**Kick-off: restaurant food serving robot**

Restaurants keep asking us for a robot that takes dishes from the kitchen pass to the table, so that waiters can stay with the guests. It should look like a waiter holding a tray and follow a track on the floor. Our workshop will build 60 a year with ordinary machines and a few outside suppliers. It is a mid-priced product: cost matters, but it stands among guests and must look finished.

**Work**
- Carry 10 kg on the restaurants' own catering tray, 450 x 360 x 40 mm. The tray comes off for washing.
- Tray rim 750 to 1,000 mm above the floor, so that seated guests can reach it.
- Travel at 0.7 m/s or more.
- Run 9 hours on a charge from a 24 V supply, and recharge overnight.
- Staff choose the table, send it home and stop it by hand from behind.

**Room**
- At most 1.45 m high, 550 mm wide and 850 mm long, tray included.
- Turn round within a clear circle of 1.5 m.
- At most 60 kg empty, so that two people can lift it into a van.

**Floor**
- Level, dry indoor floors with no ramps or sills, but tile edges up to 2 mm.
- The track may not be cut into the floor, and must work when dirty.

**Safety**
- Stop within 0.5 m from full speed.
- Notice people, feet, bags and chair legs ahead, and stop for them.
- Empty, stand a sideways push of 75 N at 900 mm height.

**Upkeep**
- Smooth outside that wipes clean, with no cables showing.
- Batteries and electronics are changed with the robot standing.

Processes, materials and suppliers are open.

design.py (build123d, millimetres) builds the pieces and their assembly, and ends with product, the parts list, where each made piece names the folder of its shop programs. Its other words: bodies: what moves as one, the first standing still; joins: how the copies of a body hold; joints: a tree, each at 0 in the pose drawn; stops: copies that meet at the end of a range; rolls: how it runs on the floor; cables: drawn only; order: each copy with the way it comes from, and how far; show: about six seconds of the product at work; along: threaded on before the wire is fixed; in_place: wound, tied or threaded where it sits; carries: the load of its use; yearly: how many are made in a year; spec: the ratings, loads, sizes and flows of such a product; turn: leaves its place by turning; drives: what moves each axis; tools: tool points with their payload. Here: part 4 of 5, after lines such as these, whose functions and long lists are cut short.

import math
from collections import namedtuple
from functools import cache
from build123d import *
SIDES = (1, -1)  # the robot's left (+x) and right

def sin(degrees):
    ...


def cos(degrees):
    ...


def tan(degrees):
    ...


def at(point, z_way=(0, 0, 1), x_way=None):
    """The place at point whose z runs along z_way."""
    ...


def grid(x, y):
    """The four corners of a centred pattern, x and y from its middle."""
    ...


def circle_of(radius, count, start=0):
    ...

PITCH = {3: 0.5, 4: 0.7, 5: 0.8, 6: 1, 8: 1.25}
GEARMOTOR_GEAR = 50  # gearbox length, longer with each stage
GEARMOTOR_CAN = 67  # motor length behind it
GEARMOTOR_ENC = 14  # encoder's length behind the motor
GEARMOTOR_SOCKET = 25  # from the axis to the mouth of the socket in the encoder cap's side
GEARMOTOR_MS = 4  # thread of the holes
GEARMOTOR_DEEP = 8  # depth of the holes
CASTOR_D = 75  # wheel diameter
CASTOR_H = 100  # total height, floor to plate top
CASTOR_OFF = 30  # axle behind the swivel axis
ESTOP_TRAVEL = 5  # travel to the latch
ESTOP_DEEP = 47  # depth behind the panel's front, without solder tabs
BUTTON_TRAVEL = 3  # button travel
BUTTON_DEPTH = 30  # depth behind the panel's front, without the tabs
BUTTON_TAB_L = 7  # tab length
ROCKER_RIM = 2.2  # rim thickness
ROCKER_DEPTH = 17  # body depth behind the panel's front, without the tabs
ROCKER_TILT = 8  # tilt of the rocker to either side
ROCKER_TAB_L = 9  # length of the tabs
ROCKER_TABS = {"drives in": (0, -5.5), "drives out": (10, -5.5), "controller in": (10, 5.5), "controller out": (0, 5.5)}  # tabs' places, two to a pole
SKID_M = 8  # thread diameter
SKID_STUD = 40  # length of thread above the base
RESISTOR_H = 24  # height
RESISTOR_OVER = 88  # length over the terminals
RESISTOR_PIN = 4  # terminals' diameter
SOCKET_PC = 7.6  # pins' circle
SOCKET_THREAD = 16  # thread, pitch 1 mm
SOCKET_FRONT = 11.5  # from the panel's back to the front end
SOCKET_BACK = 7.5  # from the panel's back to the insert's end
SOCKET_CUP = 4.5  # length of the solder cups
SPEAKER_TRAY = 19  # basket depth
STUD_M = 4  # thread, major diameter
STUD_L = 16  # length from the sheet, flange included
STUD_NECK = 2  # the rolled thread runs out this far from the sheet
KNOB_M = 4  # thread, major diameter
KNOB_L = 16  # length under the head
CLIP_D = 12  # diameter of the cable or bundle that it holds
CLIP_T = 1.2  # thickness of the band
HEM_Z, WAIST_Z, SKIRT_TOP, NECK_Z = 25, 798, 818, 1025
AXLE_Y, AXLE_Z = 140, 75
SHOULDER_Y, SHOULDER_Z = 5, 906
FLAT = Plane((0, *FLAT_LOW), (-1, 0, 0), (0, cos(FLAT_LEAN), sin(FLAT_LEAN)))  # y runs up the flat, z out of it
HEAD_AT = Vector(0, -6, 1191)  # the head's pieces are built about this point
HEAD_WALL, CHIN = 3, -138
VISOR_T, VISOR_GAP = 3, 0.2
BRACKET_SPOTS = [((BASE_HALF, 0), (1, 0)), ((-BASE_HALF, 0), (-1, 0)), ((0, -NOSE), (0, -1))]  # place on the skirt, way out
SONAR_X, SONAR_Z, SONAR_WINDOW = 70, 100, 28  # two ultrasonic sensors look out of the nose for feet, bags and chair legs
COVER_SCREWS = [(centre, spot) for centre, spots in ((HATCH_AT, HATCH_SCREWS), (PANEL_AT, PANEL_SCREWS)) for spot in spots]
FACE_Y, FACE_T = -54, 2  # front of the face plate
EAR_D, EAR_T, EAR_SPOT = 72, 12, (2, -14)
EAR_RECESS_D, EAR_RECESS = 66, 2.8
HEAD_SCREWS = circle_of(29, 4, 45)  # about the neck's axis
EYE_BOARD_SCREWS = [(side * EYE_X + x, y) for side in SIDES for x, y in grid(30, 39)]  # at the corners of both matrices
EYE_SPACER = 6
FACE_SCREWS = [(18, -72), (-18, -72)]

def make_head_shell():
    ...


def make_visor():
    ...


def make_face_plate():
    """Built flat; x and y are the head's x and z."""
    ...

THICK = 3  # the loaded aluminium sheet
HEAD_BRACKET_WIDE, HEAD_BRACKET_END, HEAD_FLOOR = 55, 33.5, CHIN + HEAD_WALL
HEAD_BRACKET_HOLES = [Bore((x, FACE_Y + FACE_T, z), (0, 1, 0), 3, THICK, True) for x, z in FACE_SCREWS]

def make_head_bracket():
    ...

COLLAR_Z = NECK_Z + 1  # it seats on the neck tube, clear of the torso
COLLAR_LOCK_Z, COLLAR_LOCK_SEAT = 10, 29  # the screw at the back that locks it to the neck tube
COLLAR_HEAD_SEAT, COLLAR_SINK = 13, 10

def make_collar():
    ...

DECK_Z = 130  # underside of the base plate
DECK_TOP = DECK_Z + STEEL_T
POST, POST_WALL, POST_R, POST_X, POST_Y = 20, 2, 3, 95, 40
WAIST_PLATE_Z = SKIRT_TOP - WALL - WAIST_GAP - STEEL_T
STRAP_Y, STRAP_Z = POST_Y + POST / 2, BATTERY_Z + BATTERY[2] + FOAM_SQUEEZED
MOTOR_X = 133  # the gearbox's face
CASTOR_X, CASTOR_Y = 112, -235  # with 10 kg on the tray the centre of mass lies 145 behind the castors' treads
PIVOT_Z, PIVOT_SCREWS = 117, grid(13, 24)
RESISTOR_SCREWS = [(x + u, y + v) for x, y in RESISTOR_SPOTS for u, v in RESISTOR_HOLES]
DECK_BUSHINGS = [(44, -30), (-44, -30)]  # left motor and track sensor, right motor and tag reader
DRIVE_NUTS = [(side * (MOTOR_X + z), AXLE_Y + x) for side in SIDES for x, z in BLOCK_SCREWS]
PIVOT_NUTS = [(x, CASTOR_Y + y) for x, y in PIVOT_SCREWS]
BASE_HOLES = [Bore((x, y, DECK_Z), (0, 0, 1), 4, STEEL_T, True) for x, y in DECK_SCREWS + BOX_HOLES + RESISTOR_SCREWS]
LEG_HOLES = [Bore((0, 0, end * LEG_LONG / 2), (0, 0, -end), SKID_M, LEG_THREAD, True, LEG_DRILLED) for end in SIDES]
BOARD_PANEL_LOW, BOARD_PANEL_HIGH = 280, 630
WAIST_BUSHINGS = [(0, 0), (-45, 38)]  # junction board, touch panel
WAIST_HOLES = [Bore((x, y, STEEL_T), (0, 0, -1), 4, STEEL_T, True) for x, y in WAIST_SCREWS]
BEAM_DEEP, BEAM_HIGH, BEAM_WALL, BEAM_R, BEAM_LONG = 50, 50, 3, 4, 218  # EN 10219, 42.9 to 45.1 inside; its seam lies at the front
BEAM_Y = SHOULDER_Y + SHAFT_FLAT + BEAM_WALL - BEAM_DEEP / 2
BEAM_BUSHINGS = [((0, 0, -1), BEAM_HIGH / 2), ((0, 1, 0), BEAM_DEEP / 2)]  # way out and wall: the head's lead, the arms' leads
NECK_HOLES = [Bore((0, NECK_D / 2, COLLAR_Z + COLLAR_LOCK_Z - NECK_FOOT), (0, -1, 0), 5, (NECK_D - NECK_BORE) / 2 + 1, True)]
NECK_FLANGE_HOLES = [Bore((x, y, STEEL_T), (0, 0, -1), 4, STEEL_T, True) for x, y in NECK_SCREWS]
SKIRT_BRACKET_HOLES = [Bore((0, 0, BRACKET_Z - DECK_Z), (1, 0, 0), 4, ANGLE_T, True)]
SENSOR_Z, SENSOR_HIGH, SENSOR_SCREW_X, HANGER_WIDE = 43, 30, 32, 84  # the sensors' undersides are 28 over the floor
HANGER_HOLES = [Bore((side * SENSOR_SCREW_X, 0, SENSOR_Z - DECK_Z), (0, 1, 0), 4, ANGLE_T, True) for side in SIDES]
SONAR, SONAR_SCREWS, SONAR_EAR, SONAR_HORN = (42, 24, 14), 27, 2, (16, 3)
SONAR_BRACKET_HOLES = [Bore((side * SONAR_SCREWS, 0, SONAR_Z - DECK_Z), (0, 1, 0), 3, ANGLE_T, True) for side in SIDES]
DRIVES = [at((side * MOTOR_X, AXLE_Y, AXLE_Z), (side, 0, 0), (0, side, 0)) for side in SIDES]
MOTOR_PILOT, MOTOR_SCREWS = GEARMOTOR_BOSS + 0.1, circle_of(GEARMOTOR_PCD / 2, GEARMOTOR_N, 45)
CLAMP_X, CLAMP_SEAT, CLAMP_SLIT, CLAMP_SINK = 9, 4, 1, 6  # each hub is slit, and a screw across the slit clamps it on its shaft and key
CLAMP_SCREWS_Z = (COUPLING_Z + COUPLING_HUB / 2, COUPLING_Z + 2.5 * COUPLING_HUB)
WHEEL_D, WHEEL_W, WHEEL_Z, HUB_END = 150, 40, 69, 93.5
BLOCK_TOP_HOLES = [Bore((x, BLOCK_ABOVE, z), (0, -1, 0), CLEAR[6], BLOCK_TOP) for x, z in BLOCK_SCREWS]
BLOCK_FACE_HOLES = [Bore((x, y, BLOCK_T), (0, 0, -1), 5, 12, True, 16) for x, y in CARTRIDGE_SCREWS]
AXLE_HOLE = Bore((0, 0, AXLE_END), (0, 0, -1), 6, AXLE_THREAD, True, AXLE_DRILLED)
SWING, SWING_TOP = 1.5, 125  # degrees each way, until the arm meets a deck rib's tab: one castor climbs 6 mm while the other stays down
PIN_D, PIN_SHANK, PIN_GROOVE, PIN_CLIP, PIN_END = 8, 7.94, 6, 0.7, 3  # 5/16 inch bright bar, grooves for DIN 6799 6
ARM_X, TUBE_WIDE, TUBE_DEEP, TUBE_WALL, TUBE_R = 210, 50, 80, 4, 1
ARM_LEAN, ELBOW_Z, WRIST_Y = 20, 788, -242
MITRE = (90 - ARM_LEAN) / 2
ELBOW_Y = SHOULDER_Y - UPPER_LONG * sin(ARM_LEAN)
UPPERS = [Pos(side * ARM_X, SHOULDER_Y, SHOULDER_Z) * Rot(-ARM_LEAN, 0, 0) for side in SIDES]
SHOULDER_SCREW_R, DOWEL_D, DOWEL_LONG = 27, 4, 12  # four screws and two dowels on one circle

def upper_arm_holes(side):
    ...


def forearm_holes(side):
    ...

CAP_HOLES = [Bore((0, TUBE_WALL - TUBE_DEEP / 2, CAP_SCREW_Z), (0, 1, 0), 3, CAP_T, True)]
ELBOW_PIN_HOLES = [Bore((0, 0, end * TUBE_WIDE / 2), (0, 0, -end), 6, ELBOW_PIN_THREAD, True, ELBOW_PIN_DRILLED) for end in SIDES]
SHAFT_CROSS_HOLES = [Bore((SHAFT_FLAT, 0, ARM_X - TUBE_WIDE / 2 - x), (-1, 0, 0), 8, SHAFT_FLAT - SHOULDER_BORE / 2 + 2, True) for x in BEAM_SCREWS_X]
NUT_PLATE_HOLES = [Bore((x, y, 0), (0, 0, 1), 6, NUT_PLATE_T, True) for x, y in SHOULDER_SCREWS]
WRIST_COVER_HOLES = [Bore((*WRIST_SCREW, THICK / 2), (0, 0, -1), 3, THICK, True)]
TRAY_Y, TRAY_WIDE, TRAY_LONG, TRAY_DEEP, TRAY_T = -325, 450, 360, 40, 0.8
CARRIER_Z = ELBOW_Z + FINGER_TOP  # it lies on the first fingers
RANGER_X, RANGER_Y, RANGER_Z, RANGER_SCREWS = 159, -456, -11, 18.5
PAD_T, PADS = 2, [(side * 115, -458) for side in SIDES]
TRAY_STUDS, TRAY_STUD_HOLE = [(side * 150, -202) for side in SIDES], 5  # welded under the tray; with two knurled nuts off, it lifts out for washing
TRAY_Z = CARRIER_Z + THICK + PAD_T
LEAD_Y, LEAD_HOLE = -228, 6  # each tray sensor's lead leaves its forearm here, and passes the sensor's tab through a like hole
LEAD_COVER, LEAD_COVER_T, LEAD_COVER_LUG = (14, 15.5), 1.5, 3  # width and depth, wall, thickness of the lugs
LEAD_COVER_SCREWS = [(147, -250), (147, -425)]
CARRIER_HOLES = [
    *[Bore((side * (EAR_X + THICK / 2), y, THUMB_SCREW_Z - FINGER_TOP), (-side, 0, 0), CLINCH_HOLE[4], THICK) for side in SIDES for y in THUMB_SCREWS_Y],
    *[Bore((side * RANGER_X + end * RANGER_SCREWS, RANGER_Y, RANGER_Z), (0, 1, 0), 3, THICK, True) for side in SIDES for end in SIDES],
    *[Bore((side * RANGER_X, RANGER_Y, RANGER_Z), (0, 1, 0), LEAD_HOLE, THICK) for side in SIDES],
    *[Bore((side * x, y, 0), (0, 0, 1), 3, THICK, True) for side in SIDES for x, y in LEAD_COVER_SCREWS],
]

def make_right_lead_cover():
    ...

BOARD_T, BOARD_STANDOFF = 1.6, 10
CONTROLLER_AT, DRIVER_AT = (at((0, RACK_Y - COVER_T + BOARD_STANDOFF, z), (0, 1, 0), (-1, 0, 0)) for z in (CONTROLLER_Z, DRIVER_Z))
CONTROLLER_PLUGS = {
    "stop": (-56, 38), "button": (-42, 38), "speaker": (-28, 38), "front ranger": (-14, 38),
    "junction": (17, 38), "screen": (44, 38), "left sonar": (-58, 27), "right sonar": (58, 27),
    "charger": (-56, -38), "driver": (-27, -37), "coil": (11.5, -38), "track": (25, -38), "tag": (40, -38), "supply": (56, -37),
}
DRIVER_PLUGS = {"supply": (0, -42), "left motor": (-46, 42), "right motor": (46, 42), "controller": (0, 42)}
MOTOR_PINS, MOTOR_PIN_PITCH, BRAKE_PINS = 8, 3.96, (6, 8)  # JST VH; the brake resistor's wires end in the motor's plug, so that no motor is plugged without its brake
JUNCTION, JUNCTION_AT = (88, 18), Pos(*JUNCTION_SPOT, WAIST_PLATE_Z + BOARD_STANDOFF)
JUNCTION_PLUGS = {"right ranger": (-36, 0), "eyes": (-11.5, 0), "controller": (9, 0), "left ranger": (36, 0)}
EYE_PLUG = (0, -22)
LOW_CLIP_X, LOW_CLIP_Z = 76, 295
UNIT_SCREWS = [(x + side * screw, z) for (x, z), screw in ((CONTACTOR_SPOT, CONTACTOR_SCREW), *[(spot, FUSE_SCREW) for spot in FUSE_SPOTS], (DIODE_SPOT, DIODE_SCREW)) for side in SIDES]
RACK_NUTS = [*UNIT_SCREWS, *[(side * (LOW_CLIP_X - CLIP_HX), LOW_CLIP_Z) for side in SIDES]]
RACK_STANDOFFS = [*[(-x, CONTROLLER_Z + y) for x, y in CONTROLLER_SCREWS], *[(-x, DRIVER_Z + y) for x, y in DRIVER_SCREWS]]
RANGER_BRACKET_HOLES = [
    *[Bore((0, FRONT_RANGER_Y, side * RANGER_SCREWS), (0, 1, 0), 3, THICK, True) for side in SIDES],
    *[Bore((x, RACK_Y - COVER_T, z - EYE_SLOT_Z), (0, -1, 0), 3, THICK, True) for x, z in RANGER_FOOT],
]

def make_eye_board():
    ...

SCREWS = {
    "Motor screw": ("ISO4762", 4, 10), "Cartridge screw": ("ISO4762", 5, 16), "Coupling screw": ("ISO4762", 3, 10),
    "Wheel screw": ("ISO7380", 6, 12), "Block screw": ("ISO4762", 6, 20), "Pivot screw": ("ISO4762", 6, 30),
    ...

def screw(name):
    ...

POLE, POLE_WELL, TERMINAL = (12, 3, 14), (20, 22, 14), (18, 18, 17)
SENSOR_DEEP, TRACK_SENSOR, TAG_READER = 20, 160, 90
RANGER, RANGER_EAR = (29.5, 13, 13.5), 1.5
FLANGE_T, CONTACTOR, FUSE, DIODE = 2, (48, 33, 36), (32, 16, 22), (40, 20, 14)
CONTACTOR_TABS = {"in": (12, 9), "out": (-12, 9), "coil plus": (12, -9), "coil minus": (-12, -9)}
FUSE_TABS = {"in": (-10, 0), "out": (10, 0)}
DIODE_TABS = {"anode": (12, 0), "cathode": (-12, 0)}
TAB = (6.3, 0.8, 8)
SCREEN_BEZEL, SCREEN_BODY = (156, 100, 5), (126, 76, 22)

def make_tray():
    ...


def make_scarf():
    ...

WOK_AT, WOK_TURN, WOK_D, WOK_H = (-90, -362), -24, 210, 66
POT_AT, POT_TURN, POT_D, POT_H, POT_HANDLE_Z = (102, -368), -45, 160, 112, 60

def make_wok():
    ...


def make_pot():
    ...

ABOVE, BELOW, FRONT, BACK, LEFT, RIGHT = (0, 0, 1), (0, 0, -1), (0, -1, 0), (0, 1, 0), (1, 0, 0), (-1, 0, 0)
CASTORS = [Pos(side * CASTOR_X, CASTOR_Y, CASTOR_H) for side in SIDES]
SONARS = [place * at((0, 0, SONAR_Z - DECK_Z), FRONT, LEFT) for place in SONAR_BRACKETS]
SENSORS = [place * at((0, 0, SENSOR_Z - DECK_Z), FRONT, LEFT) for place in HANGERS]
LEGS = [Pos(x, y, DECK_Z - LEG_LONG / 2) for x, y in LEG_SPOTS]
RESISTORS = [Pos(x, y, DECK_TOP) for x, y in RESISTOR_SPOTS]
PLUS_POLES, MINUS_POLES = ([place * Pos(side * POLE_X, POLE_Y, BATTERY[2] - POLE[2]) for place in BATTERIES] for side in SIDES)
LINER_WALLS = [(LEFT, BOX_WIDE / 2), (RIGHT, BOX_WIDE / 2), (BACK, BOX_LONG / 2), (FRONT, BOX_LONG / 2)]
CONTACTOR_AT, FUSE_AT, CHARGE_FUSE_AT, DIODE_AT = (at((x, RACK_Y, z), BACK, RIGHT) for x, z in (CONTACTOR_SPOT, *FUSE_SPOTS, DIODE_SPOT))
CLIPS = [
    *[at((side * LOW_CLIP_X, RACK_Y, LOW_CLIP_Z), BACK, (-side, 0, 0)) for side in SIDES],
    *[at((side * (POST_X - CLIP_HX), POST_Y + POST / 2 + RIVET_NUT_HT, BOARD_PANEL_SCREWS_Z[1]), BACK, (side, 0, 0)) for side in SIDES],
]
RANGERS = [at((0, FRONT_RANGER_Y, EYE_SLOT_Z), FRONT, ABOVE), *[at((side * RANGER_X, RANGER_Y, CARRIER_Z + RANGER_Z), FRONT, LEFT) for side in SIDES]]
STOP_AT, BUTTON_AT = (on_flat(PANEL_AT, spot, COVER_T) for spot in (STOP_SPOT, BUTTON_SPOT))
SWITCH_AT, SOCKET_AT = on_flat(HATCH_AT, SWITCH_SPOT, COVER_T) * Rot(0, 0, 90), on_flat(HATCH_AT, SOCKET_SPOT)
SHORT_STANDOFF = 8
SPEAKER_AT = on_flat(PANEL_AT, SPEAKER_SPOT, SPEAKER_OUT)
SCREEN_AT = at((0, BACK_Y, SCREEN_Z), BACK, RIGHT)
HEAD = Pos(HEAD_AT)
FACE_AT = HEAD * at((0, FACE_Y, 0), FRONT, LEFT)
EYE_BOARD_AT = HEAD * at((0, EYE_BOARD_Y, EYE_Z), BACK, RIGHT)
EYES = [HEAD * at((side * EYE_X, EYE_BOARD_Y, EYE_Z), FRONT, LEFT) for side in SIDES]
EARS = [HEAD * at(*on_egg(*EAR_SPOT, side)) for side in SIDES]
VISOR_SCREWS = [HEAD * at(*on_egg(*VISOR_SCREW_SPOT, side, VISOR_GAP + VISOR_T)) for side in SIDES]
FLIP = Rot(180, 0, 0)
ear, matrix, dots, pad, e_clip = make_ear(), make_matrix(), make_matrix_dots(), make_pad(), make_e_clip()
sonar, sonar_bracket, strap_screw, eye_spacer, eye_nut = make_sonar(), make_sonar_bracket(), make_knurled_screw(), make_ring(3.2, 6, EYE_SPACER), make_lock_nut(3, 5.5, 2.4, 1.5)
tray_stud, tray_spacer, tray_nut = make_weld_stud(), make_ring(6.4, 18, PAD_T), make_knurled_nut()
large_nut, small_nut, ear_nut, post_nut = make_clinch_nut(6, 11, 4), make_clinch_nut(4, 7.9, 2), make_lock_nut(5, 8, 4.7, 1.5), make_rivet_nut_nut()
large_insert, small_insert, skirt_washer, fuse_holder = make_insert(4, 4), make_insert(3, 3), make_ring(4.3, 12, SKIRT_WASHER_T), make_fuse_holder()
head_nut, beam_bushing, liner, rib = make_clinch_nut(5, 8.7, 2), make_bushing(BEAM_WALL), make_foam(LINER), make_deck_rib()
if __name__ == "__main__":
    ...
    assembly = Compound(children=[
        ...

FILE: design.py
        Pos(0, 0, CARRIER_Z) * make_right_lead_cover(),  # Right lead cover-1
        *[Pos(side * x, y, CARRIER_Z - LEAD_COVER_LUG) * FLIP * screw("Lead cover screw") for side in SIDES for x, y in LEAD_COVER_SCREWS],  # Lead cover screw
        *[Pos(x, y, CARRIER_Z + THICK) * FLIP * pad for x, y in PADS],  # Tray pad
        Pos(0, TRAY_Y, TRAY_Z) * make_tray(),  # Tray-1
        *[Pos(x, y, TRAY_Z) * FLIP * tray_stud for x, y in TRAY_STUDS],  # Tray stud
        *[Pos(x, y, CARRIER_Z + THICK) * tray_spacer for x, y in TRAY_STUDS],  # Tray spacer

        *[Pos(x, y, CARRIER_Z) * FLIP * tray_nut for x, y in TRAY_STUDS],  # Tray nut
        Pos(0, 0, COLLAR_Z) * make_collar(),  # Collar-1
        at((0, COLLAR_LOCK_SEAT, COLLAR_Z + COLLAR_LOCK_Z), BACK) * screw("Collar screw"),  # Collar screw-1
        HEAD * make_head_shell(),  # Head shell-1
        HEAD * make_head_bracket(),  # Head bracket-1
        *[Pos(x, y, HEAD_AT.Z + HEAD_FLOOR + THICK) * head_nut for x, y in HEAD_SCREWS],  # Head nut
        *[Pos(x, y, COLLAR_Z + COLLAR_HEAD_SEAT) * FLIP * screw("Head screw") for x, y in HEAD_SCREWS],  # Head screw
        *[place * ear for place in EARS],  # Ear
        *[place * Pos(0, 0, EAR_T - EAR_RECESS) * screw("Ear screw") for place in EARS],  # Ear screw
        *[place * Pos(0, 0, -HEAD_WALL - 0.1) * FLIP * ear_nut for place in EARS],  # Ear nut
        FACE_AT * Pos(0, 0, -FACE_T) * make_face_plate(),  # Face plate-1
        *[FACE_AT * Pos(x, y) * screw("Face screw") for x, y in FACE_SCREWS],  # Face screw
        *[EYE_BOARD_AT * Pos(x, y, -EYE_SPACER) * eye_spacer for x, y in EYE_BOARD_SCREWS],  # Eye spacer
        EYE_BOARD_AT * make_eye_board(),  # Eye board-1
        *[EYE_BOARD_AT * Pos(x, y, -EYE_SPACER - FACE_T) * FLIP * screw("Eye screw") for x, y in EYE_BOARD_SCREWS],  # Eye screw
        *[EYE_BOARD_AT * Pos(x, y, BOARD_T) * eye_nut for x, y in EYE_BOARD_SCREWS],  # Eye nut
        *[place * matrix for place in EYES],  # LED matrix
        *[place * dots for place in EYES],  # LED dots
        *[place * Pos(0, 0, -VISOR_GAP - VISOR_T) * small_insert for place in VISOR_SCREWS],  # Visor insert
        HEAD * make_visor(),  # Visor-1
        *[place * screw("Visor screw") for place in VISOR_SCREWS],  # Visor screw
        Pos(0, 0, NECK_Z) * make_scarf(),  # Scarf-1
        Pos(*WOK_AT, TRAY_Z + TRAY_T) * Rot(0, 0, WOK_TURN) * make_wok(),  # Wok-1
        Pos(*POT_AT, TRAY_Z + TRAY_T) * Rot(0, 0, POT_TURN) * make_pot(),  # Pot-1
    ])


# ================================================================ product
def copies(name, count, first=1):
    return [f"{name}-{n}" for n in range(first, first + count)]


def xyz(place, *point):
    return [round(v, 2) for v in (place * Pos(*point)).position]


def way(place, *direction):
    return [round(v, 4) for v in (place * Pos(*direction)).position - place.position]


def made(name, material, finish, **more):
    return {name: {"folder": name.lower().replace(" ", "_"), "material": material, "finish": finish, **more}}


def bought(name, sold_as, material, finish, grams, **more):
    return {name: {"bought": sold_as, "material": material, "finish": finish, "grams": grams, **more}}


def thread(male, d, pitch, start, end):
    return {"male": male, "d": d, "pitch": pitch, "from": list(start), "to": list(end)}


def tapped(holes):
    """The threads of a made piece."""
    return {"threads": [thread(False, h.d, PITCH[h.d], h.at, Vector(h.at) + Vector(h.along) * h.depth) for h in holes if h.tap]}


def put(names, source, travel, **more):
    return {"put": [names] if isinstance(names, str) else names, "from": list(source), "travel": travel, **more}


def start(name):
    return {"put": [name]}


def cable(d, colour, *points):
    """A cable in straight runs between points, with a bend of over three diameters at each."""
    points = [Vector(*p) for p in points]
    ways = [(b - a).normalized() for a, b in zip(points, points[1:])]
    through = [(points[0], ways[0])]
    for corner, u, v in zip(points[1:], ways, ways[1:]):
        reach = 3.3 * d * tan(u.get_angle(v) / 2)
        through += [(corner - u * reach, u), (corner + v * reach, v)]
    through.append((points[-1], ways[-1]))
    return {"d": d, "finish": f"{colour} plastic", "through": [["frame", [round(c, 1) for c in p], [round(c, 3) for c in w]] for p, w in through]}


def lead(place, spot, z, out):
    """The end of a cable on a terminal, and the point that it first runs to."""
    return [xyz(place, *spot, z), xyz(place, *spot, z + out)]


def controller(plug, out=24, shift=0):
    return lead(CONTROLLER_AT * Pos(shift, 0), CONTROLLER_PLUGS[plug], BOARD_T, out)


def driver(plug, out, shift=0):
    return lead(DRIVER_AT * Pos(shift, 0), DRIVER_PLUGS[plug], BOARD_T, out)


def junction(plug, out):
    return lead(JUNCTION_AT, JUNCTION_PLUGS[plug], BOARD_T, out)


def terminal(side, below, out):
    """Into a mouth of the driver's screw terminal, which faces down."""
    x, mouth, high = side * 2.5, DRIVER_PLUGS["supply"][1] - 5.5, BOARD_T + 4
    return [xyz(DRIVER_AT, x, mouth, high), xyz(DRIVER_AT, x, mouth - below, high), xyz(DRIVER_AT, x, mouth - below, high + out)]


def contactor(tab, out=16):
    return lead(CONTACTOR_AT, CONTACTOR_TABS[tab], CONTACTOR[2] + TAB[2], out)


def fuse(tab, out=16, place=FUSE_AT):
    return lead(place, FUSE_TABS[tab], FUSE[2] + TAB[2], out)


def diode(tab):
    return lead(DIODE_AT, DIODE_TABS[tab], DIODE[2] + TAB[2], 40)


def pole(place, out, shift=0):
    return lead(place, (0, shift), TERMINAL[2], out)


def switch(tab, out=22):
    return lead(SWITCH_AT, ROCKER_TABS[tab], -ROCKER_DEPTH - ROCKER_TAB_L, -out)


def clipped(number, x, y, reach=22):
    """Up through one of the cable clips."""
    cx, cy, cz = xyz(CLIPS[number], 0, 0, CLIP_D / 2 + CLIP_T)
    return [(cx + x, cy + y, cz - reach), (cx + x, cy + y, cz + reach)]


def up_from_deck(number, x, y):
    """Up through a bushing in the base plate, and through the clip over it."""
    gx, gy = DECK_BUSHINGS[number]
    return [(gx + x, gy + y, DECK_Z - 26), (gx + x, gy + y, DECK_TOP + 30), *up_from_clip(number, x, y)]


def up_from_clip(number, x, y):
    """Through a low clip, and out past the contactor and the fuses."""
    return [*clipped(number, x, y, 14), (SIDES[number] * LOW_CLIP_X + x, y - 8, 385)]


def through_waist(number, x=0, y=0):
    gx, gy = WAIST_BUSHINGS[number]
    return [(gx + x, gy + y, WAIST_PLATE_Z - 40), (gx + x, gy + y, WAIST_PLATE_Z + 40)]


def along_arm(side):
    """In at the beam's rear wall, out through the shoulder shaft, down the arm, out at the wrist and through its cover to the sensor's back."""
    x, under, z = side * (ARM_X - 8), side * RANGER_X, CARRIER_Z + RANGER_Z
    return [(side * 3, BEAM_Y + BEAM_DEEP, SHOULDER_Z), (side * 3, SHOULDER_Y, SHOULDER_Z), (x, SHOULDER_Y, SHOULDER_Z), (x, ELBOW_Y - 16, ELBOW_Z + 22), (x, LEAD_Y, z),
            (under, LEAD_Y, z), (under, RANGER_Y, z)]


def from_motor(number):
    """Forward out of the socket in the encoder's cap, and up to the board rack."""
    side = SIDES[number]
    x, mouth = side * (MOTOR_X - GEARMOTOR_GEAR - GEARMOTOR_CAN - GEARMOTOR_ENC / 2), AXLE_Y - GEARMOTOR_SOCKET
    return [(x, mouth + 7, AXLE_Z), (x, mouth - 50, AXLE_Z), *up_from_deck(number, -1.3 * side, 2.9)]


def brake_lead(number, wire):
    """From the front or the rear terminal of a brake resistor, up beside its motor's lead, and into that lead's plug."""
    side, end, (x, y) = SIDES[number], SIDES[1 - wire], ((4.5, 0.9), (2.9, 3.6))[wire]
    first, bend = lead(RESISTORS[number], (0, end * (RESISTOR_OVER - RESISTOR_PIN) / 2), (RESISTOR_H + RESISTOR_PIN) / 2, 22 - 8 * wire)
    rise = up_from_clip(number, side * x, y)
    shift = (BRAKE_PINS[wire] - (MOTOR_PINS + 1) / 2) * MOTOR_PIN_PITCH
    return [first, bend, (*rise[0][:2], bend[2] + 4), *rise[1:], Vector(rise[-1]) + (0, 10, 25), *back(driver(("left motor", "right motor")[number], 54 + 8 * wire, shift))]


def from_sonar(number):
    """Up in front of the base plate, back over the cross rib, and up to the board rack."""
    side = SIDES[number]
    start = lead(SONARS[number] * Rot(-90, 0, 0), (0, -SONAR[2] / 3), SONAR[1] / 2, 31)
    return [*start, (side * SONAR_X, CASTOR_Y, 170), (side * LOW_CLIP_X, -80, 200), *up_from_clip(number, side * 2.9, -2.4)]


def back(points):
    return points[::-1]


SOCKET_PINS = [lead(SOCKET_AT, spot, -SOCKET_BACK - SOCKET_CUP, -22) for spot in circle_of(SOCKET_PC / 2, 3, 150)]
STEEL, ALU, SHEET_ALU = "mild steel S235", "aluminium 6061-T6", "aluminium 5052-H32"
FRAME_PAINT, BODY_PAINT, FACE_PAINT, SILVER = "dark grey paint", "#1b5a70 paint", "#8c1408 paint", "aluminium"
MOTOR = "planetary gear motor 42 mm, 24 V, 110 rpm, 2.7 N m, keyed 12 mm shaft, encoder with side-entry socket"
CASTOR = "swivel castor, top plate 77 x 67, 75 x 25 polyurethane, 75 kg"
WHEEL = "drive wheel 150 x 40, rubber on aluminium, bore 15 with keyway, 80 kg"
STOP = "emergency stop button 22 mm, 40 mm head, twist release, 1 NC"
BUTTON = "panel push button 22 mm, momentary, flush, 5 A, lit 24 V"
SWITCH = "rectangular rocker switch 31 x 25, cut-out 28.5 x 22, 2-pole, 16 A"
SKID = "levelling foot, fixed base M8 x 40, base 40, 120 kg"
SPEAKER = "full-range loudspeaker 66 x 66 x 33, 8 ohm, 5 W"
SOCKET = "GX aviation connector, 16 mm panel socket, 3 pins, 125 V, 7 A"
MATRIX = "red LED dot matrix 8 x 8, 68 mm, common cathode, 20 mA"
LARGE_WASHER = "large or penny washer ISO7093 M6, 18 x 1.6, zinc steel"
WIDE_WASHER = "large or penny washer ISO7093 M4, 12 x 1, zinc steel"
OUT = [LEFT, RIGHT]
BACKWARD = way(FLAT.location, 0, 0, 1)
FORWARD = [-v for v in BACKWARD]


def drive_steps(k):
    n, out, inward = k + 1, OUT[k], OUT[1 - k]
    return [
        {"group": f"axle {n}", "steps": [
            start(f"Axle-{n}"),
            put([f"Bearing inner ring-{2 * n - 1}", f"Bearing outer ring-{2 * n - 1}"], out, 60),
            put(f"Bearing spacer-{n}", out, 50),
            put([f"Bearing inner ring-{2 * n}", f"Bearing outer ring-{2 * n}"], out, 45),
            put(f"Coupling key-{2 * n}", BELOW, 20),
            put(f"Coupling-{n}", inward, 20),
            put(f"Coupling screw-{2 * n}", BELOW, 25),
            put(f"Bearing cartridge-{n}", inward, 75),
            put(f"Circlip-{n}", out, 30)]},
        {"group": f"drive {n}", "steps": [
            start(f"Drive block-{n}"),
            put([f"Gearbox-{n}", f"Motor-{n}", f"Gearbox shaft-{n}"], inward, 30),
            put(copies("Motor screw", 4, 4 * k + 1), out, 50),
            put(f"Coupling key-{2 * n - 1}", out, 30),
            put(f"@axle {n}", out, 40),
            put(copies("Cartridge screw", 4, 4 * k + 1), out, 25),
            put(f"Coupling screw-{2 * n - 1}", BELOW, 45),
            {"put": [f"Key-{n}"], "path": [[0, 0, -4], [30 * out[0], 0, 0]]},
            put([f"Wheel centre-{n}", f"Tyre-{n}"], out, 50),
            put(f"Wheel washer-{n}", out, 10),
            put(f"Wheel screw-{n}", out, 20)]},
        put(f"@drive {n}", BELOW, 140),
        put(copies("Block screw", 4, 4 * k + 1), BELOW, 120),
    ]


def castor_steps(k):
    return [
        put([f"Castor plate-{k + 1}", f"Castor fork-{k + 1}", f"Castor wheel-{k + 1}"], BELOW, 40),
        put(copies("Castor washer", 4, 4 * k + 1), BELOW, 100),
        put(copies("Castor screw", 4, 4 * k + 1), BELOW, 110),
    ]


def arm_steps(k):
    n, name, out, inward = k + 1, ("Left", "Right")[k], OUT[k], OUT[1 - k]
    up, ahead = way(UPPERS[k], 0, 0, 1), way(UPPERS[k], 0, -1, 0)
    return [
        {"group": f"arm {n}", "steps": [
            start(f"Shoulder shaft-{n}"),
            put(copies("Shoulder dowel", 2, 2 * k + 1), out, 15),
            put(f"{name} upper arm-1", out, 15),
            {"put": [f"Nut plate-{n}"], "path": [[10 * v for v in out], [90 * v for v in up]]},
            put(copies("Shoulder screw", 4, 4 * k + 1), inward, 25),
            put(f"Shoulder cap-{n}", up, 30),
            put(f"Cap screw-{n}", ahead, 10),
            put(f"{name} forearm-1", (0, -cos(MITRE), -sin(MITRE)), 30),
            put(f"Elbow pin-{n}", out, 60),
            *[step for face, source in enumerate(OUT) for step in (
                put(f"Elbow disc-{2 * k + face + 1}", source, 10),
                put([f"Elbow centre screw-{2 * k + face + 1}", *copies("Elbow screw", 6, 12 * k + 6 * face + 1)], source, 20))],
            put(f"Wrist cover-{n}", FRONT, 40),
            put(f"Wrist screw-{n}", ABOVE, 10),
            {"group": f"hand {n}", "steps": [start(f"{name} hand-1"), put(copies("Hand nut", 4, 4 * k + 1), inward, 10)]},
            put(f"@hand {n}", FRONT, 70),
            put(copies("Hand screw", 4, 4 * k + 1), out, 15)]},
        put(f"@arm {n}", out, 180),
    ]


product = {
    "name": "Track-guided waiter robot",
    "yearly": 60,
    "pieces": {
        **made("Base plate", STEEL, FRAME_PAINT, **tapped(BASE_HOLES)),
        **made("Deck rib", STEEL, FRAME_PAINT),
        **made("Cross rib", STEEL, FRAME_PAINT),
        **made("Battery box", STEEL, "zinc steel"),
        **made("Post", STEEL, FRAME_PAINT),
        **made("Waist plate", STEEL, FRAME_PAINT, **tapped(WAIST_HOLES)),
        **made("Cheek", STEEL, FRAME_PAINT),
        **made("Shoulder beam", STEEL, FRAME_PAINT),
        **made("Neck tube", STEEL, FRAME_PAINT, **tapped(NECK_HOLES)),
        **made("Neck flange", STEEL, FRAME_PAINT, **tapped(NECK_FLANGE_HOLES)),
        **made("Battery strap", SHEET_ALU, SILVER),
        **made("Skirt bracket", STEEL, "zinc steel", **tapped(SKIRT_BRACKET_HOLES)),
        **made("Sensor hanger", SHEET_ALU, SILVER, **tapped(HANGER_HOLES)),
        **made("Sonar bracket", SHEET_ALU, SILVER, **tapped(SONAR_BRACKET_HOLES)),
        **made("Drive block", ALU, SILVER, **tapped(BLOCK_TOP_HOLES + BLOCK_FACE_HOLES)),
        **made("Bearing cartridge", ALU, SILVER),
        **made("Axle", "steel C45", "steel", **tapped([AXLE_HOLE])),
        **made("Bearing spacer", "steel C45", "steel"),
        **made("Castor arm", STEEL, "zinc steel"),
        **made("Pivot block", ALU, SILVER),
        **made("Pivot pin", "stainless steel 303", "stainless steel"),
        **made("Skid leg", ALU, SILVER, **tapped(LEG_HOLES)),
        **made("Board panel", SHEET_ALU, SILVER),
        **made("Ranger bracket", SHEET_ALU, SILVER, **tapped(RANGER_BRACKET_HOLES)),
        **made("Controller board", "FR4", "green plastic"),
        **made("Driver board", "FR4", "green plastic"),
        **made("Junction board", "FR4", "green plastic"),
        **made("Eye board", "FR4", "green plastic"),
        **made("Skirt", "PVC", BODY_PAINT),
        **made("Torso", "PVC", BODY_PAINT),
        **made("Name plate", "ABS", "#ead9a8 plastic"),
        **made("Hatch", SHEET_ALU, BODY_PAINT),
        **made("Control panel", SHEET_ALU, BODY_PAINT),
        **made("Shoulder shaft", ALU, SILVER, **tapped(SHAFT_CROSS_HOLES)),
        **made("Nut plate", STEEL, "zinc steel", **tapped(NUT_PLATE_HOLES)),
        **made("Left upper arm", "aluminium 6063-T6", SILVER, **tapped(upper_arm_holes(1))),
        **made("Right upper arm", "aluminium 6063-T6", SILVER, **tapped(upper_arm_holes(-1))),
        **made("Left forearm", "aluminium 6063-T6", SILVER, **tapped(forearm_holes(1))),
        **made("Right forearm", "aluminium 6063-T6", SILVER, **tapped(forearm_holes(-1))),
        **made("Shoulder cap", SHEET_ALU, SILVER, **tapped(CAP_HOLES)),
        **made("Elbow disc", SHEET_ALU, SILVER),
        **made("Elbow pin", ALU, SILVER, **tapped(ELBOW_PIN_HOLES)),
        **made("Left hand", SHEET_ALU, SILVER),
        **made("Right hand", SHEET_ALU, SILVER),
        **made("Wrist cover", SHEET_ALU, SILVER, **tapped(WRIST_COVER_HOLES)),
        **made("Tray carrier", SHEET_ALU, SILVER, **tapped(CARRIER_HOLES)),
        **made("Left lead cover", "ABS", "black plastic"),
        **made("Right lead cover", "ABS", "black plastic"),
        **made("Collar", ALU, SILVER),
        **made("Head shell", "PVC", "silver paint", inside=FACE_PAINT),
        **made("Head bracket", SHEET_ALU, FACE_PAINT, **tapped(HEAD_BRACKET_HOLES)),
        **made("Face plate", SHEET_ALU, FACE_PAINT),
        **made("Ear", ALU, SILVER),
        **made("Visor", "acrylic", "#d00800 clear"),
        **{name: {"bought": f"{standard} M{d}x{length}", "finish": "zinc steel"} for name, (standard, d, length) in SCREWS.items()},
        "Bearing inner ring": {"bought": "BEARING 6202"},
        "Bearing outer ring": {"bought": "BEARING 6202"},
        "Castor washer": {"bought": "ISO7089 M6"},
        **{f"{name} nut": {"bought": "CLINCH M6"} for name in ("Deck", "Castor")},
        "Head nut": {"bought": "CLINCH M5"},
        **{f"{name} nut": {"bought": "CLINCH M4"} for name in ("Rack", "Hand", "Carrier")},
        "Cover insert": {"bought": "INSERT M4x4"},
        **{f"{name} insert": {"bought": "INSERT M3x3"} for name in ("Screen", "Visor")},
        "Skid nut": {"bought": f"ISO4032 M{SKID_M}"},
        "Ear nut": {"bought": "ISO7040 M5"},
        "Eye nut": {"bought": "ISO10511 M3"},
        "Tray nut": {"bought": "DIN466 M4"},
        "Shoulder dowel": {"bought": f"ISO2338 {DOWEL_D}x{DOWEL_LONG}"},
        "Pivot clip": {"bought": f"DIN6799 {PIN_GROOVE}"},
        **{f"{name} standoff": {"bought": f"STANDOFF M3x{BOARD_STANDOFF}"} for name in ("Board", "Junction")},
        "Speaker standoff": {"bought": f"STANDOFF M3x{SHORT_STANDOFF}"},
        "Tray pad": {"bought": f"FOOT 12x{PAD_T}"},
        **bought("Wheel washer", LARGE_WASHER, "mild steel", "zinc steel", 2.8),
        **bought("Skirt washer", WIDE_WASHER, "mild steel", "zinc steel", 0.8),
        **bought("Torso washer", WIDE_WASHER, "mild steel", "zinc steel", 0.8),
        **bought("Skirt guide", "aluminium round spacer M4 x 15, plain, outside 8", "aluminium", "aluminium", 1.45),
        **bought("Eye spacer", "round spacer M3 x 6, bore 3.2, outside 6, nylon", "PA6", "black plastic", 0.14),
        **bought("Tray spacer", "plastic washer 6.4 x 18 x 2, nylon", "PA6", "white plastic", 0.5),
        **bought("Tray stud", "weld stud M4 x 16, ISO 13918 PT, stainless steel A2", "stainless steel 304", "stainless steel", 1.35, threads=[thread(True, STUD_M, 0.7, (0, 0, STUD_NECK), (0, 0, STUD_L))]),
        **bought("Strap screw", "knurled thumb screw DIN 653 M4 x 16, head 16 x 3.5", "stainless steel 303", "stainless steel", 7, threads=[thread(True, KNOB_M, 0.7, (0, 0, 0), (0, 0, -KNOB_L))]),
        **bought("Post nut", "blind rivet nut M4, flat head, sheet 0.5-3, steel", "zinc steel", "zinc steel", 1.4, threads=[thread(False, 4, 0.7, (0, 0, -5.5), (0, 0, -10))]),
        **bought("Circlip", "bore circlip DIN 472 35 x 1.5, groove 37 x 1.6", "spring steel", "blackened spring steel", 3.3),
        **bought("Key", "parallel key DIN6885 A 5 x 5 x 16, steel C45", "steel C45", "bright steel", 2.9),
        **bought("Snap bushing", "open nylon snap bushing for a 20 mm hole, bore 17, 4 mm panel", "PA6", "black plastic", 0.8, flexible=True),
        **bought("Beam bushing", "open nylon snap bushing for a 20 mm hole, bore 17, 3 mm panel", "PA6", "black plastic", 0.7, flexible=True),
        **bought("Cable clip", "nylon P-clip 12 mm, 10 wide, M4, black", "pa6", "black plastic", 0.95, flexible=True),
        **bought("Gearbox", MOTOR, "steel and zinc", "steel", 350, threads=[thread(False, GEARMOTOR_MS, 0.7, (x, y, 0), (x, y, -GEARMOTOR_DEEP)) for x, y in MOTOR_SCREWS]),
        **bought("Motor", MOTOR, "zinc steel", "grey zinc steel", 352),
        **bought("Gearbox shaft", MOTOR, "steel C45", "steel", 26),
        **bought("Coupling", "jaw coupling 25 x 30, clamp hubs, bores 12 and 12 with keyways, 5 N m rated, 10 N m peak", "aluminium", "aluminium", 30,
                 threads=[thread(False, 3, 0.5, (CLAMP_X, CLAMP_SLIT / 2, z), (CLAMP_X, 8, z)) for z in CLAMP_SCREWS_Z]),
        **bought("Coupling key", "square-ended parallel key DIN6885 B 4 x 4 x 8, steel C45", "steel C45", "bright steel", 1),
        **bought("Wheel centre", WHEEL, "aluminium", "aluminium", 300),
        **bought("Tyre", WHEEL, "rubber", "black rubber", 280),
        **bought("Castor plate", CASTOR, "zinc steel", "zinc steel", 153),
        **bought("Castor fork", CASTOR, "zinc steel", "zinc steel", 194),
        **bought("Castor wheel", CASTOR, "rubber", "grey", 87),
        **bought("Skid stud", SKID, "zinc steel", "zinc steel", 17, threads=[thread(True, SKID_M, PITCH[SKID_M], (0, 0, 0), (0, 0, SKID_STUD))]),
        **bought("Skid base", SKID, "pa6", "black plastic", 6.1),
        **bought("Brake resistor", "aluminium-housed wirewound resistor 4.7 ohm, 100 W, chassis mount", "aluminium", "aluminium", 115),
        **bought("Battery", "sealed lead-acid battery for electric bicycles, 12 V, 20 Ah at the 2-hour rate, at least 22 Ah at the 9-hour rate, 181 x 77 x 167", "ABS", "black plastic", 6800),
        **bought("Fused terminal", "battery terminal clamp with 30 A fuse, 58 V, in an insulating cover", "PA6", "red plastic", 20),
        **bought("Covered terminal", "battery terminal clamp in an insulating cover", "PA6", "black plastic", 12),
        **bought("Battery pad", "self-adhesive EPDM foam strip 25 x 6, 150 long", "EPDM foam", "black rubber", 3),
        **bought("Battery liner", "self-adhesive EPDM foam strip 12 x 3, 120 long", "EPDM foam", "black rubber", 0.6),
        **bought("Track sensor", "magnetic guide sensor, 8 points, RS-485, 24 V 1 W", "aluminium", "black paint", 160),
        **bought("Tag reader", "RFID tag reader 13.56 MHz, RS-485, 24 V 1 W", "ABS", "black plastic", 80),
        **bought("Obstacle sensor", "infrared distance sensor 10 to 80 cm, 5 V 30 mA", "ABS", "black plastic", 4),
        **bought("Ultrasonic sensor", "ultrasonic distance sensor 3 to 250 cm, cone 70 degrees, RS-485, 24 V 0.5 W", "ABS", "black plastic", 25),
        **bought("Contactor", "DC contactor 30 A, coil 24 V 2 W, flange mount", "PBT", "black plastic", 100),
        **bought("Fuse holder", "blade fuse holder with 15 A fuse, 32 V, flange mount", "PA6", "black plastic", 15),
        **bought("Charge fuse holder", "blade fuse holder with 5 A fuse, 32 V, flange mount", "PA6", "black plastic", 15),
        **bought("Charge diode", "Schottky blocking diode module 10 A, 60 V, flange mount", "PBT", "black plastic", 25),
        **bought("Touch panel", "serial touch panel 5 inch, 24 V 3 W", "ABS", "black plastic", 280),
        **bought("Main switch body", SWITCH, "pa66", "black plastic", 10.9),
        **bought("Main switch rocker", SWITCH, "pa66", "black plastic", 3.6),
        **bought("Charge socket shell", SOCKET, "zinc alloy, nickel plated", "nickel", 9.6, threads=[thread(True, SOCKET_THREAD, 1, (0, 0, 0), (0, 0, SOCKET_FRONT))]),
        **bought("Charge socket insert", SOCKET, "phenolic", "black plastic", 1.2),
        **bought("Charge socket pins", SOCKET, "brass, silver plated", "brass", 1.4),
        **bought("Charge socket nut", SOCKET, "brass, nickel plated", "nickel", 1.4, threads=[thread(False, SOCKET_THREAD, 1, (0, 0, 2), (0, 0, 4))]),
        **bought("Stop button body", STOP, "PA6", "black plastic", 14, threads=[thread(True, 22, 1.5, (0, 0, -13), (0, 0, -0.5))]),
        **bought("Stop button head", STOP, "PA6", "red plastic", 14),
        **bought("Stop button nut", STOP, "PA6", "grey plastic", 4, threads=[thread(False, 22, 1.5, (0, 0, -8), (0, 0, -2))]),
        **bought("Stop button contacts", STOP, "PA6", "grey plastic", 17),
        **bought("Return button body", BUTTON, "stainless steel 304", "stainless steel", 29, threads=[thread(True, 22, 1, (0, 0, 0), (0, 0, -16))]),
        **bought("Return button", BUTTON, "stainless steel 304", "stainless steel", 5),
        **bought("Return button nut", BUTTON, "nickel brass", "nickel", 5, threads=[thread(False, 22, 1, (0, 0, -2), (0, 0, -5))]),
        **bought("Speaker frame", SPEAKER, "zinc steel", "zinc steel", 88),
        **bought("Speaker magnet", SPEAKER, "hard ferrite", "black ferrite", 47),
        **bought("Speaker cone", SPEAKER, "paper", "black paper", 2.2, flexible=True),
        **bought("Speaker terminals", SPEAKER, "tinned brass on fibre board", "tin", 0.5),
        **bought("LED matrix", MATRIX, "PBT", "#500a06 plastic", 45),
        **bought("LED dots", MATRIX, "resin", "#ff8a66 plastic", 1.5),
        **bought("Tray", "catering tray 450 x 360 x 40, rolled rim", "stainless steel 304", "stainless steel", 1450),
        **bought("Scarf", "neckerchief, folded and knotted", "fabric", "#7a1478 fabric", 20),  # its knot holds it: drawn tight on the collar, with no join
        **bought("Wok", "serving wok 210 mm", "stainless steel 304", "stainless steel", 400, prop=True),
        **bought("Pot", "table stove pot 160 mm", "stainless steel 304", "stainless steel", 500, prop=True),
    },
    "bodies": {
        "frame": ["Base plate-1"],
        **{f"{name} wheel": [*[f"{piece}-{k + 1}" for piece in ("Gearbox shaft", "Coupling", "Axle", "Bearing spacer", "Key", "Wheel centre", "Tyre", "Wheel washer", "Wheel screw")],
                             *[copy for piece in ("Coupling key", "Coupling screw", "Bearing inner ring") for copy in copies(piece, 2, 2 * k + 1)]] for k, name in enumerate(("left", "right"))},
        "castor arm": ["Castor arm-1", *copies("Castor plate", 2), *copies("Castor nut", 8), *copies("Castor washer", 8), *copies("Castor screw", 8)],
        **{f"{name} castor {part}": [f"Castor {part}-{k + 1}"] for k, name in enumerate(("left", "right")) for part in ("fork", "wheel")},
        "stop button": ["Stop button head-1"],
        "return button": ["Return button-1"],
        "main switch": ["Main switch rocker-1"],
    },
    "joins": [
        # MIG fillets
        *[[post, plate, "weld"] for post in copies("Post", 4) for plate in ("Base plate-1", "Waist plate-1")],
        *[[f"Deck rib-{k + 1}", other, "weld"] for k in (0, 1) for other in ("Base plate-1", *copies("Post", 2, 2 * k + 1))],
        *[["Cross rib-1", other, "weld"] for other in ("Base plate-1", *copies("Deck rib", 2))],
        *[[cheek, other, "weld"] for cheek in copies("Cheek", 2) for other in ("Waist plate-1", "Shoulder beam-1")],
        ["Neck tube-1", "Shoulder beam-1", "weld"],
        ["Neck flange-1", "Neck tube-1", "weld"],
        *[[stud, "Tray-1", "weld"] for stud in copies("Tray stud", 2)],  # by capacitor discharge, which leaves the inside unmarked
        *[[bushing, plate, "snap"] for bushing, plate in zip(copies("Snap bushing", 4), ["Base plate-1"] * 2 + ["Waist plate-1"] * 2)],
        *[[bushing, "Shoulder beam-1", "snap"] for bushing in copies("Beam bushing", 2)],
        *[[nut, "Base plate-1", "press"] for nut in copies("Deck nut", len(DRIVE_NUTS + PIVOT_NUTS))],
        *[[f"Post nut-{n}", f"Post-{(n + 1) // 2}", "crimp"] for n in range(1, 9)],  # each neck folds behind the tube's wall; drawn unset
        *[[nut, f"{name} hand-1", "press"] for k, name in enumerate(("Left", "Right")) for nut in copies("Hand nut", 4, 4 * k + 1)],
        *[[nut, "Tray carrier-1", "press"] for nut in copies("Carrier nut", 4)],
        # The knurled inserts are melted into the shells as they are pressed
        *[[insert, shell, "press"] for name, count, shell in (("Cover", len(COVER_SCREWS), "Skirt-1"), ("Screen", 4, "Torso-1"), ("Visor", 2, "Head shell-1")) for insert in copies(f"{name} insert", count)],
        *[[nut, "Head bracket-1", "press"] for nut in copies("Head nut", 4)],
        *[[f"Bearing inner ring-{n}", f"Axle-{(n + 1) // 2}", "press"] for n in range(1, 5)],
        *[[f"Coupling-{n}", f"{shaft}-{n}", "clamp"] for n in (1, 2) for shaft in ("Gearbox shaft", "Axle")],
        *[[f"Circlip-{n}", f"Bearing cartridge-{n}", "snap"] for n in (1, 2)],
        *[[clip, "Pivot pin-1", "snap"] for clip in copies("Pivot clip", 2)],
        *[[nut, "Castor arm-1", "press"] for nut in copies("Castor nut", 8)],
        *[[part, "Board panel-1", "press"] for part in copies("Rack nut", len(RACK_NUTS)) + copies("Board standoff", len(RACK_STANDOFFS))],
        *[[standoff, "Control panel-1", "press"] for standoff in copies("Speaker standoff", 4)],
        *[[standoff, "Waist plate-1", "press"] for standoff in copies("Junction standoff", 2)],
        *[[f"Shoulder dowel-{n}", f"Shoulder shaft-{(n + 1) // 2}", "press"] for n in range(1, 5)],
        *[[matrix, "Eye board-1", "solder"] for matrix in copies("LED matrix", 2)],
        *[[f"{kind} terminal-{n}", f"Battery-{n}", "clamp"] for n in (1, 2) for kind in ("Fused", "Covered")],
        ["Main switch body-1", "Hatch-1", "snap"],
        *[[f"Charge socket {part}-1", "Charge socket insert-1", "glue"] for part in ("shell", "pins")],  # sold as one unit
        ["Name plate-1", "Skirt-1", "glue"],
        ["Battery pad-1", "Battery strap-1", "glue"],
        *[[liner, "Battery box-1", "glue"] for liner in copies("Battery liner", 4)],
        *[[pad, "Tray carrier-1", "glue"] for pad in copies("Tray pad", 2) + copies("Tray spacer", 2)],
        ["Wok-1", "Tray-1", "rests"],
        ["Pot-1", "Tray-1", "rests"],
    ],
    "joints": [
        *[{"name": f"{name} wheel", "type": "hinge", "on": "frame", "moves": f"{name} wheel", "at": xyz(DRIVES[k], 0, 0, WHEEL_Z), "axis": list(LEFT)} for k, name in enumerate(("left", "right"))],
        {"name": "castor rocker", "type": "hinge", "on": "frame", "moves": "castor arm", "at": [0, CASTOR_Y, PIVOT_Z], "axis": list(BACK), "range": [-SWING, SWING]},
        *[joint for k, name in enumerate(("left", "right")) for joint in (
            {"name": f"{name} swivel", "type": "hinge", "on": "castor arm", "moves": f"{name} castor fork", "at": xyz(CASTORS[k], 0, 0, 0), "axis": list(ABOVE)},
            {"name": f"{name} castor wheel", "type": "hinge", "on": f"{name} castor fork", "moves": f"{name} castor wheel", "at": xyz(CASTORS[k], 0, CASTOR_OFF, CASTOR_D / 2 - CASTOR_H), "axis": list(LEFT)})],
        {"name": "stop button", "type": "slide", "on": "frame", "moves": "stop button", "at": xyz(STOP_AT, 0, 0, 10), "axis": FORWARD, "range": [0, ESTOP_TRAVEL]},
        {"name": "return button", "type": "slide", "on": "frame", "moves": "return button", "at": xyz(BUTTON_AT, 0, 0, 0), "axis": FORWARD, "range": [0, BUTTON_TRAVEL]},
        {"name": "main switch", "type": "hinge", "on": "frame", "moves": "main switch", "at": xyz(SWITCH_AT, 0, 0, ROCKER_RIM / 2), "axis": way(SWITCH_AT, 0, 1, 0), "range": [0, 2 * ROCKER_TILT]},
    ],
    "stops": [{"joint": "castor rocker", "at": side * SWING, "between": ["Castor arm-1", rib]} for side, rib in zip(SIDES, ("Deck rib-2", "Deck rib-1"))],
    # 110 rpm on 150 mm wheels is 0.86 m/s; the driver's comparators hold each motor to twice its rated current, driving and braking
    "drives": [{"joint": f"{name} wheel", "by": [f"Gearbox-{k + 1}", f"Gearbox shaft-{k + 1}"], "rated": 2.7, "peak": 5.4, "speed": 660} for k, name in enumerate(("left", "right"))],
    "rolls": {"along": list(FRONT), "wheels": [["left wheel", "Tyre-1"], ["right wheel", "Tyre-2"], ["left castor wheel", "Castor wheel-1"], ["right castor wheel", "Castor wheel-2"]]},
    "tools": [{"on": "Tray-1", "at": [0, TRAY_Y, TRAY_Z], "payload_kg": 10}],
    "carries": [{"on": ["Tray-1"], "newtons": 100}],

    # Rail      source                                               loads
    # 24 V      two 12 V 22 Ah batteries, 30 A fuse on each plus     15 A fuse, then both poles of the main switch
    # 24 V      main switch, first pole; contactor, 12 A             driver: two bridges, each motor 2.8 A rated and 5.6 A peak
    # 24 V      main switch, second pole; controller's 2 A fuse      touch panel, track sensor, tag reader, ultrasonic sensors, button lamp, coils of contactor and brake relays
    # 29 V      charger, 3 A: socket, blocking diode, 5 A fuse       batteries; the diode keeps the socket's pins dead
    # 5 V       step-down converter on the controller, 3 A           processor, voice, eyes, obstacle sensors, encoders
    # The stop button lies in series with the coils of the contactor and of the driver's two brake relays, and its latching plug fits no other socket.
    # The coils have their own pole of the main switch, and comparators drop them outside 20 to 31 V, so that with a fuse blown the motors can neither hold them nor pump up the supply.
    # With the coils dead the drives are cut, and each relay's back contact shorts its motor through a 100 W resistor on the base plate, which needs neither power nor processor.
    # A dead robot may be pushed: at 0.86 m/s each resistor takes 75 W. It has no holding brake: its track lies on a level floor.
    # The charger's plug has plus on pin 1 and minus on pin 2, and links pin 3 to minus. With pin 3 at minus, or at plus, the comparators drop the coils too.
    # The processor reads both motors' currents and encoders, and drops the coils when a wheel stalls or slips against an obstacle.
    # A loom of several cores is one cable, and its plugs, ties and slack are left out
    "cables": [
        cable(3.5, "red", *pole(PLUS_POLES[1], 14), *back(pole(MINUS_POLES[0], 14))),  # between the batteries
        cable(3.5, "red", *pole(PLUS_POLES[0], 44), *back(fuse("in", 10))),  # battery plus to the fuse
        cable(3.5, "red", *fuse("out", 24), *back(switch("drives in"))),  # fuse to the main switch
        cable(2, "red", *switch("drives in", 8), *back(switch("controller in", 8))),  # on to its second pole
        cable(3.5, "red", *switch("drives out"), *back(contactor("in", 24))),  # main switch to the contactor
        cable(3.5, "red", *contactor("out", 24), *back(terminal(1, 14, 72))),  # contactor to the driver
        cable(3.5, "black", *pole(MINUS_POLES[1], 13), (2.5, 23, 319), *back(terminal(-1, 22, 60))),  # battery minus to the driver
        cable(2, "red", *switch("controller out", 30), *back(controller("supply", 62, 2))),  # the controller's plus
        cable(2, "black", *terminal(-1, 9, 36), *back(controller("supply", 30, -2))),  # the controller's minus
        cable(2, "red", *controller("coil", 62, 2.75), *back(contactor("coil plus", 28))),  # the coil, from the stop button's return
        cable(2, "black", *controller("coil", 70, -2.75), *back(contactor("coil minus", 36))),  # the coil, to its transistor
        cable(2.5, "red", *SOCKET_PINS[0], *back(diode("anode"))),  # charger plus to the diode
        cable(2.5, "red", *diode("cathode"), (70, 16, 350), *back(fuse("in", 40, CHARGE_FUSE_AT))),  # diode to the charger's fuse
        cable(2.5, "red", *fuse("out", 12, CHARGE_FUSE_AT), *back(fuse("out", 12))),  # charger's fuse to the batteries' fuse
        cable(2.5, "black", *SOCKET_PINS[1], (-64.5, 40, 381), *back(pole(MINUS_POLES[1], 40, 6))),  # charger minus
        cable(2, "yellow", *SOCKET_PINS[2], *back(controller("charger"))),  # charger present
        cable(4, "grey", *controller("driver", 30), *back(driver("controller", 30))),  # bridge inputs, current sense, both encoders and the brake relays' coils
        *[cable(5.5, "black", *from_motor(k), *back(driver(f"{name} motor", 40))) for k, name in enumerate(("left", "right"))],  # motors and encoders
        *[cable(2, "white", *brake_lead(k, wire)) for k in (0, 1) for wire in (0, 1)],  # brake resistors
        cable(4, "grey", *lead(SENSORS[0] * Rot(-90, 0, 0), (DECK_BUSHINGS[0][0] + 4, -SENSOR_DEEP / 2), SENSOR_HIGH / 2, 30), *up_from_deck(0, -2.6, -2.2),
              *back(controller("track", 84))),  # track sensor
        cable(4, "grey", *lead(SENSORS[1] * Rot(0, 90, 0), (-SENSOR_DEEP / 2, 0), TAG_READER / 2, 25), (-70, 196, 110), (-70, 100, 110), *up_from_deck(1, -2.6, -2.2)[:2],
              *up_from_clip(1, 2.6, -2.2), (-56, -8, 405), *back(controller("tag", 74))),  # tag reader
        *[cable(3.5, "grey", *from_sonar(k), *back(controller(f"{name} sonar", 54))) for k, name in enumerate(("left", "right"))],  # ultrasonic sensors
        cable(3, "grey", *lead(RANGERS[0] * Rot(-90, 0, 0), (0, -6), RANGER[1] / 2, 16), (-20, -62, 500), (-20, -62, BOARD_PANEL_HIGH + 14), (14, -16, BOARD_PANEL_HIGH + 14),
              *back(controller("front ranger"))),  # obstacle sensor in the skirt
        cable(6, "grey", *controller("junction", 46), *clipped(3, 2.7, 0), through_waist(0, 3, -2)[0], (3, -2, junction("controller", 46)[1][2]), *back(junction("controller", 46))),  # to the junction board
        *[cable(3, "grey", *junction(f"{name} ranger", 50), *along_arm(side)) for side, name in zip(SIDES, ("left", "right"))],  # obstacle sensors under the tray
        cable(5, "grey", *junction("eyes", 28), (-3, 3, junction("eyes", 28)[1][2]), (-3, 3, HEAD_AT.Z - 90), *back(lead(EYE_BOARD_AT, EYE_PLUG, BOARD_T, 47))),  # eyes
        cable(5, "grey", *controller("screen", 34), *clipped(3, -3.1, 0), *through_waist(1), *back(lead(SCREEN_AT, (45, -25), -SCREEN_BODY[2], -40))),  # touch panel
        cable(4, "red", *controller("stop", 40), *clipped(2, 2.3, 0), (70, 34, 680), *back(lead(STOP_AT, (0, -14), -ESTOP_DEEP, -30))),  # stop button
        cable(4, "grey", *controller("button", 50), *clipped(2, -2.3, 0), (40, 16, 655), *back(lead(BUTTON_AT, (0, 0), -BUTTON_DEPTH - BUTTON_TAB_L, -40))),  # return button and its lamp
        *[cable(1.6, colour, *controller("speaker", 24, -1.3 * side), *back(lead(SPEAKER_AT, (-3 * side, -28), -SPEAKER_TRAY - 1.5, -30))) for side, colour in zip(SIDES, ("red", "black"))],  # speaker
    ],
    "order": [
        start("Base plate-1"),
        put(copies("Deck nut", len(DRIVE_NUTS + PIVOT_NUTS)), ABOVE, 10),
        put(copies("Post", 4), ABOVE, 20),
        put(copies("Deck rib", 2), ABOVE, 40),
        put("Cross rib-1", ABOVE, 40),
        {"group": "waist", "steps": [start("Waist plate-1"), put(copies("Junction standoff", 2), BELOW, 15)]},
        {"group": "shoulder frame", "steps": [
            start("Shoulder beam-1"),
            put("Neck tube-1", ABOVE, 20),
            put("Neck flange-1", ABOVE, 40),
            put("Cheek-1", LEFT, 25),
            put("Cheek-2", RIGHT, 25),
            put("@waist", BELOW, 20)]},
        put("@shoulder frame", ABOVE, 20),
        *[put(copies("Post nut", 2, 2 * k + 1), BACK if y > 0 else FRONT, 15) for k, (_, y) in enumerate(grid(POST_X, POST_Y))],
        put(copies("Snap bushing", 4), ABOVE, 15),
        *[put(f"Beam bushing-{k + 1}", out, 15) for k, (out, _) in enumerate(BEAM_BUSHINGS)],
        *drive_steps(0),
        *drive_steps(1),
        {"group": "castors", "steps": [
            start("Castor arm-1"),
            put(copies("Castor nut", 8), ABOVE, 30),
            *castor_steps(0),
            *castor_steps(1),
            put("Pivot block-1", ABOVE, 30),
            put("Pivot pin-1", FRONT, 100),
            put(copies("Pivot clip", 2), ABOVE, 15)]},
        put("@castors", BELOW, 140),
        put(copies("Pivot screw", 4), BELOW, 130),
        *[step for n in range(1, len(LEGS) + 1) for step in (
            {"group": f"leg {n}", "steps": [{"put": [f"Skid stud-{n}", f"Skid base-{n}"]}, put(f"Skid nut-{n}", ABOVE, 30), put(f"Skid leg-{n}", ABOVE, 25)]},
            put(f"@leg {n}", BELOW, 130),
            put(f"Leg screw-{n}", ABOVE, 25))],
        put(copies("Brake resistor", 2), ABOVE, 40),
        put(copies("Resistor screw", len(RESISTOR_SCREWS)), ABOVE, 40),
        put(copies("Skirt bracket", 3), BELOW, 130),
        put(copies("Deck screw", 6), BELOW, 130),
        *[step for k, (sensor, source, way) in enumerate((("Track sensor", FRONT, [[0, 0, -130]]), ("Tag reader", BACK, [[0, 0, -15], [0, 10, 0], [0, 0, -115]]))) for step in (
            {"group": sensor.lower(), "steps": [start(f"Sensor hanger-{k + 1}"), put(f"{sensor}-1", source, 10), put(copies("Sensor screw", 2, 2 * k + 1), source, 30)]},
            {"put": [f"@{sensor.lower()}"], "path": way},
            put(copies("Deck screw", 2, 2 * k + 7), BELOW, 130))],
        *[step for k in (0, 1) for step in (
            {"group": f"sonar {k + 1}", "steps": [start(f"Sonar bracket-{k + 1}"), put(f"Ultrasonic sensor-{k + 1}", FRONT, 10), put(copies("Sonar screw", 2, 2 * k + 1), FRONT, 25)]},
            put(f"@sonar {k + 1}", BELOW, 130),
            put(copies("Deck screw", 2, 2 * k + 11), BELOW, 130))],
        {"group": "battery box", "steps": [start("Battery box-1"), *[put(f"Battery liner-{k + 1}", -Vector(out), 10) for k, (out, _) in enumerate(LINER_WALLS)]]},
        {"put": ["@battery box"], "path": [[0, 0, 40], [0, 200, 0]]},
        put(copies("Box screw", 4), ABOVE, 30),
        put(copies("Cable clip", 2, 3), BACK, 170),
        put(copies("Clip screw", 2), BACK, 170),
        {"group": "board rack", "steps": [
            start("Board panel-1"),
            put(copies("Board standoff", len(RACK_STANDOFFS)) + copies("Rack nut", len(RACK_NUTS)), FRONT, 15),
            put("Ranger bracket-1", FRONT, 10),
            put(copies("Bracket screw", 2), BACK, 15),
            put("Obstacle sensor-1", FRONT, 10),
            put(copies("Ranger screw", 2), FRONT, 20),
            put(["Controller board-1", "Driver board-1", "Contactor-1", "Fuse holder-1", "Charge fuse holder-1", "Charge diode-1", *copies("Cable clip", 2)], BACK, 20),
            put(copies("Board screw", len(RACK_STANDOFFS)) + copies("Relay screw", len(UNIT_SCREWS)) + copies("Low clip screw", 2), BACK, 50)]},
        put("@board rack", FRONT, 80),
        put(copies("Rack screw", 4), FRONT, 25),
        put("Junction board-1", ABOVE, 15),
        put(copies("Board screw", 2, len(RACK_STANDOFFS) + 1), ABOVE, 15),
        put(copies("Skirt guide", 4), ABOVE, 15),
        put(copies("Waist screw", 4), ABOVE, 25),
        {"group": "skirt", "steps": [start("Skirt-1"), put(copies("Cover insert", len(COVER_SCREWS)), BACKWARD, 10)]},
        put("@skirt", ABOVE, 1050),
        *[put(f"Skirt {part}-{k + 1}", (u, v, 0), 15) for k, (_, (u, v)) in enumerate(BRACKET_SPOTS) for part in ("washer", "screw")],
        # Each battery gets its terminals and their short, plugged leads on the bench, so that no bare pole and no tool comes into the robot.
        # Batteries and strap pass through the hatch's opening, with the robot standing; they are changed the same way
        *[step for n in (1, 2) for step in (
            {"group": f"battery {n}", "steps": [start(f"Battery-{n}"), put([f"Fused terminal-{n}", f"Covered terminal-{n}"], ABOVE, 20)]},
            {"put": [f"@battery {n}"], "path": [[0, 0, 22], [0, 15, 0], [0, 0, 56], [0, 250, 0]]})],
        {"group": "strap", "steps": [start("Battery strap-1"), put("Battery pad-1", BELOW, 10)]},
        {"put": ["@strap"], "turn": {"at": [POST_X + POST / 2, STRAP_Y, STRAP_Z], "axis": list(BELOW), "angle": 60}, "path": [[0, 5, 0], [0, 0, 5], [-58, 0, 0], [0, 200, 0]]},
        *[{"put": [f"Strap screw-{k + 1}"], "path": [[0, 25, 0], [-side * 40, 0, 0], [0, 200, 0]]} for k, side in enumerate(SIDES)],
        {"group": "hatch", "steps": [
            start("Hatch-1"),
            put(["Main switch body-1", "Main switch rocker-1"], BACKWARD, 35),
            put([f"Charge socket {part}-1" for part in ("shell", "insert", "pins")], FORWARD, 20),
            put("Charge socket nut-1", BACKWARD, 15)]},
        put("@hatch", BACKWARD, 40),
        {"group": "control panel", "steps": [
            start("Control panel-1"),
            put(copies("Speaker standoff", 4), BACKWARD, 15),
            put([f"Speaker {part}-1" for part in ("frame", "magnet", "cone", "terminals")], FORWARD, 15),
            put(copies("Speaker screw", 4), FORWARD, 40),
            put(["Stop button body-1", "Stop button head-1"], BACKWARD, 20),
            put("Stop button nut-1", FORWARD, 20),
            put("Stop button contacts-1", FORWARD, 10),
            put(["Return button body-1", "Return button-1"], BACKWARD, 45),
            put("Return button nut-1", FORWARD, 45)]},
        put("@control panel", BACKWARD, 60),
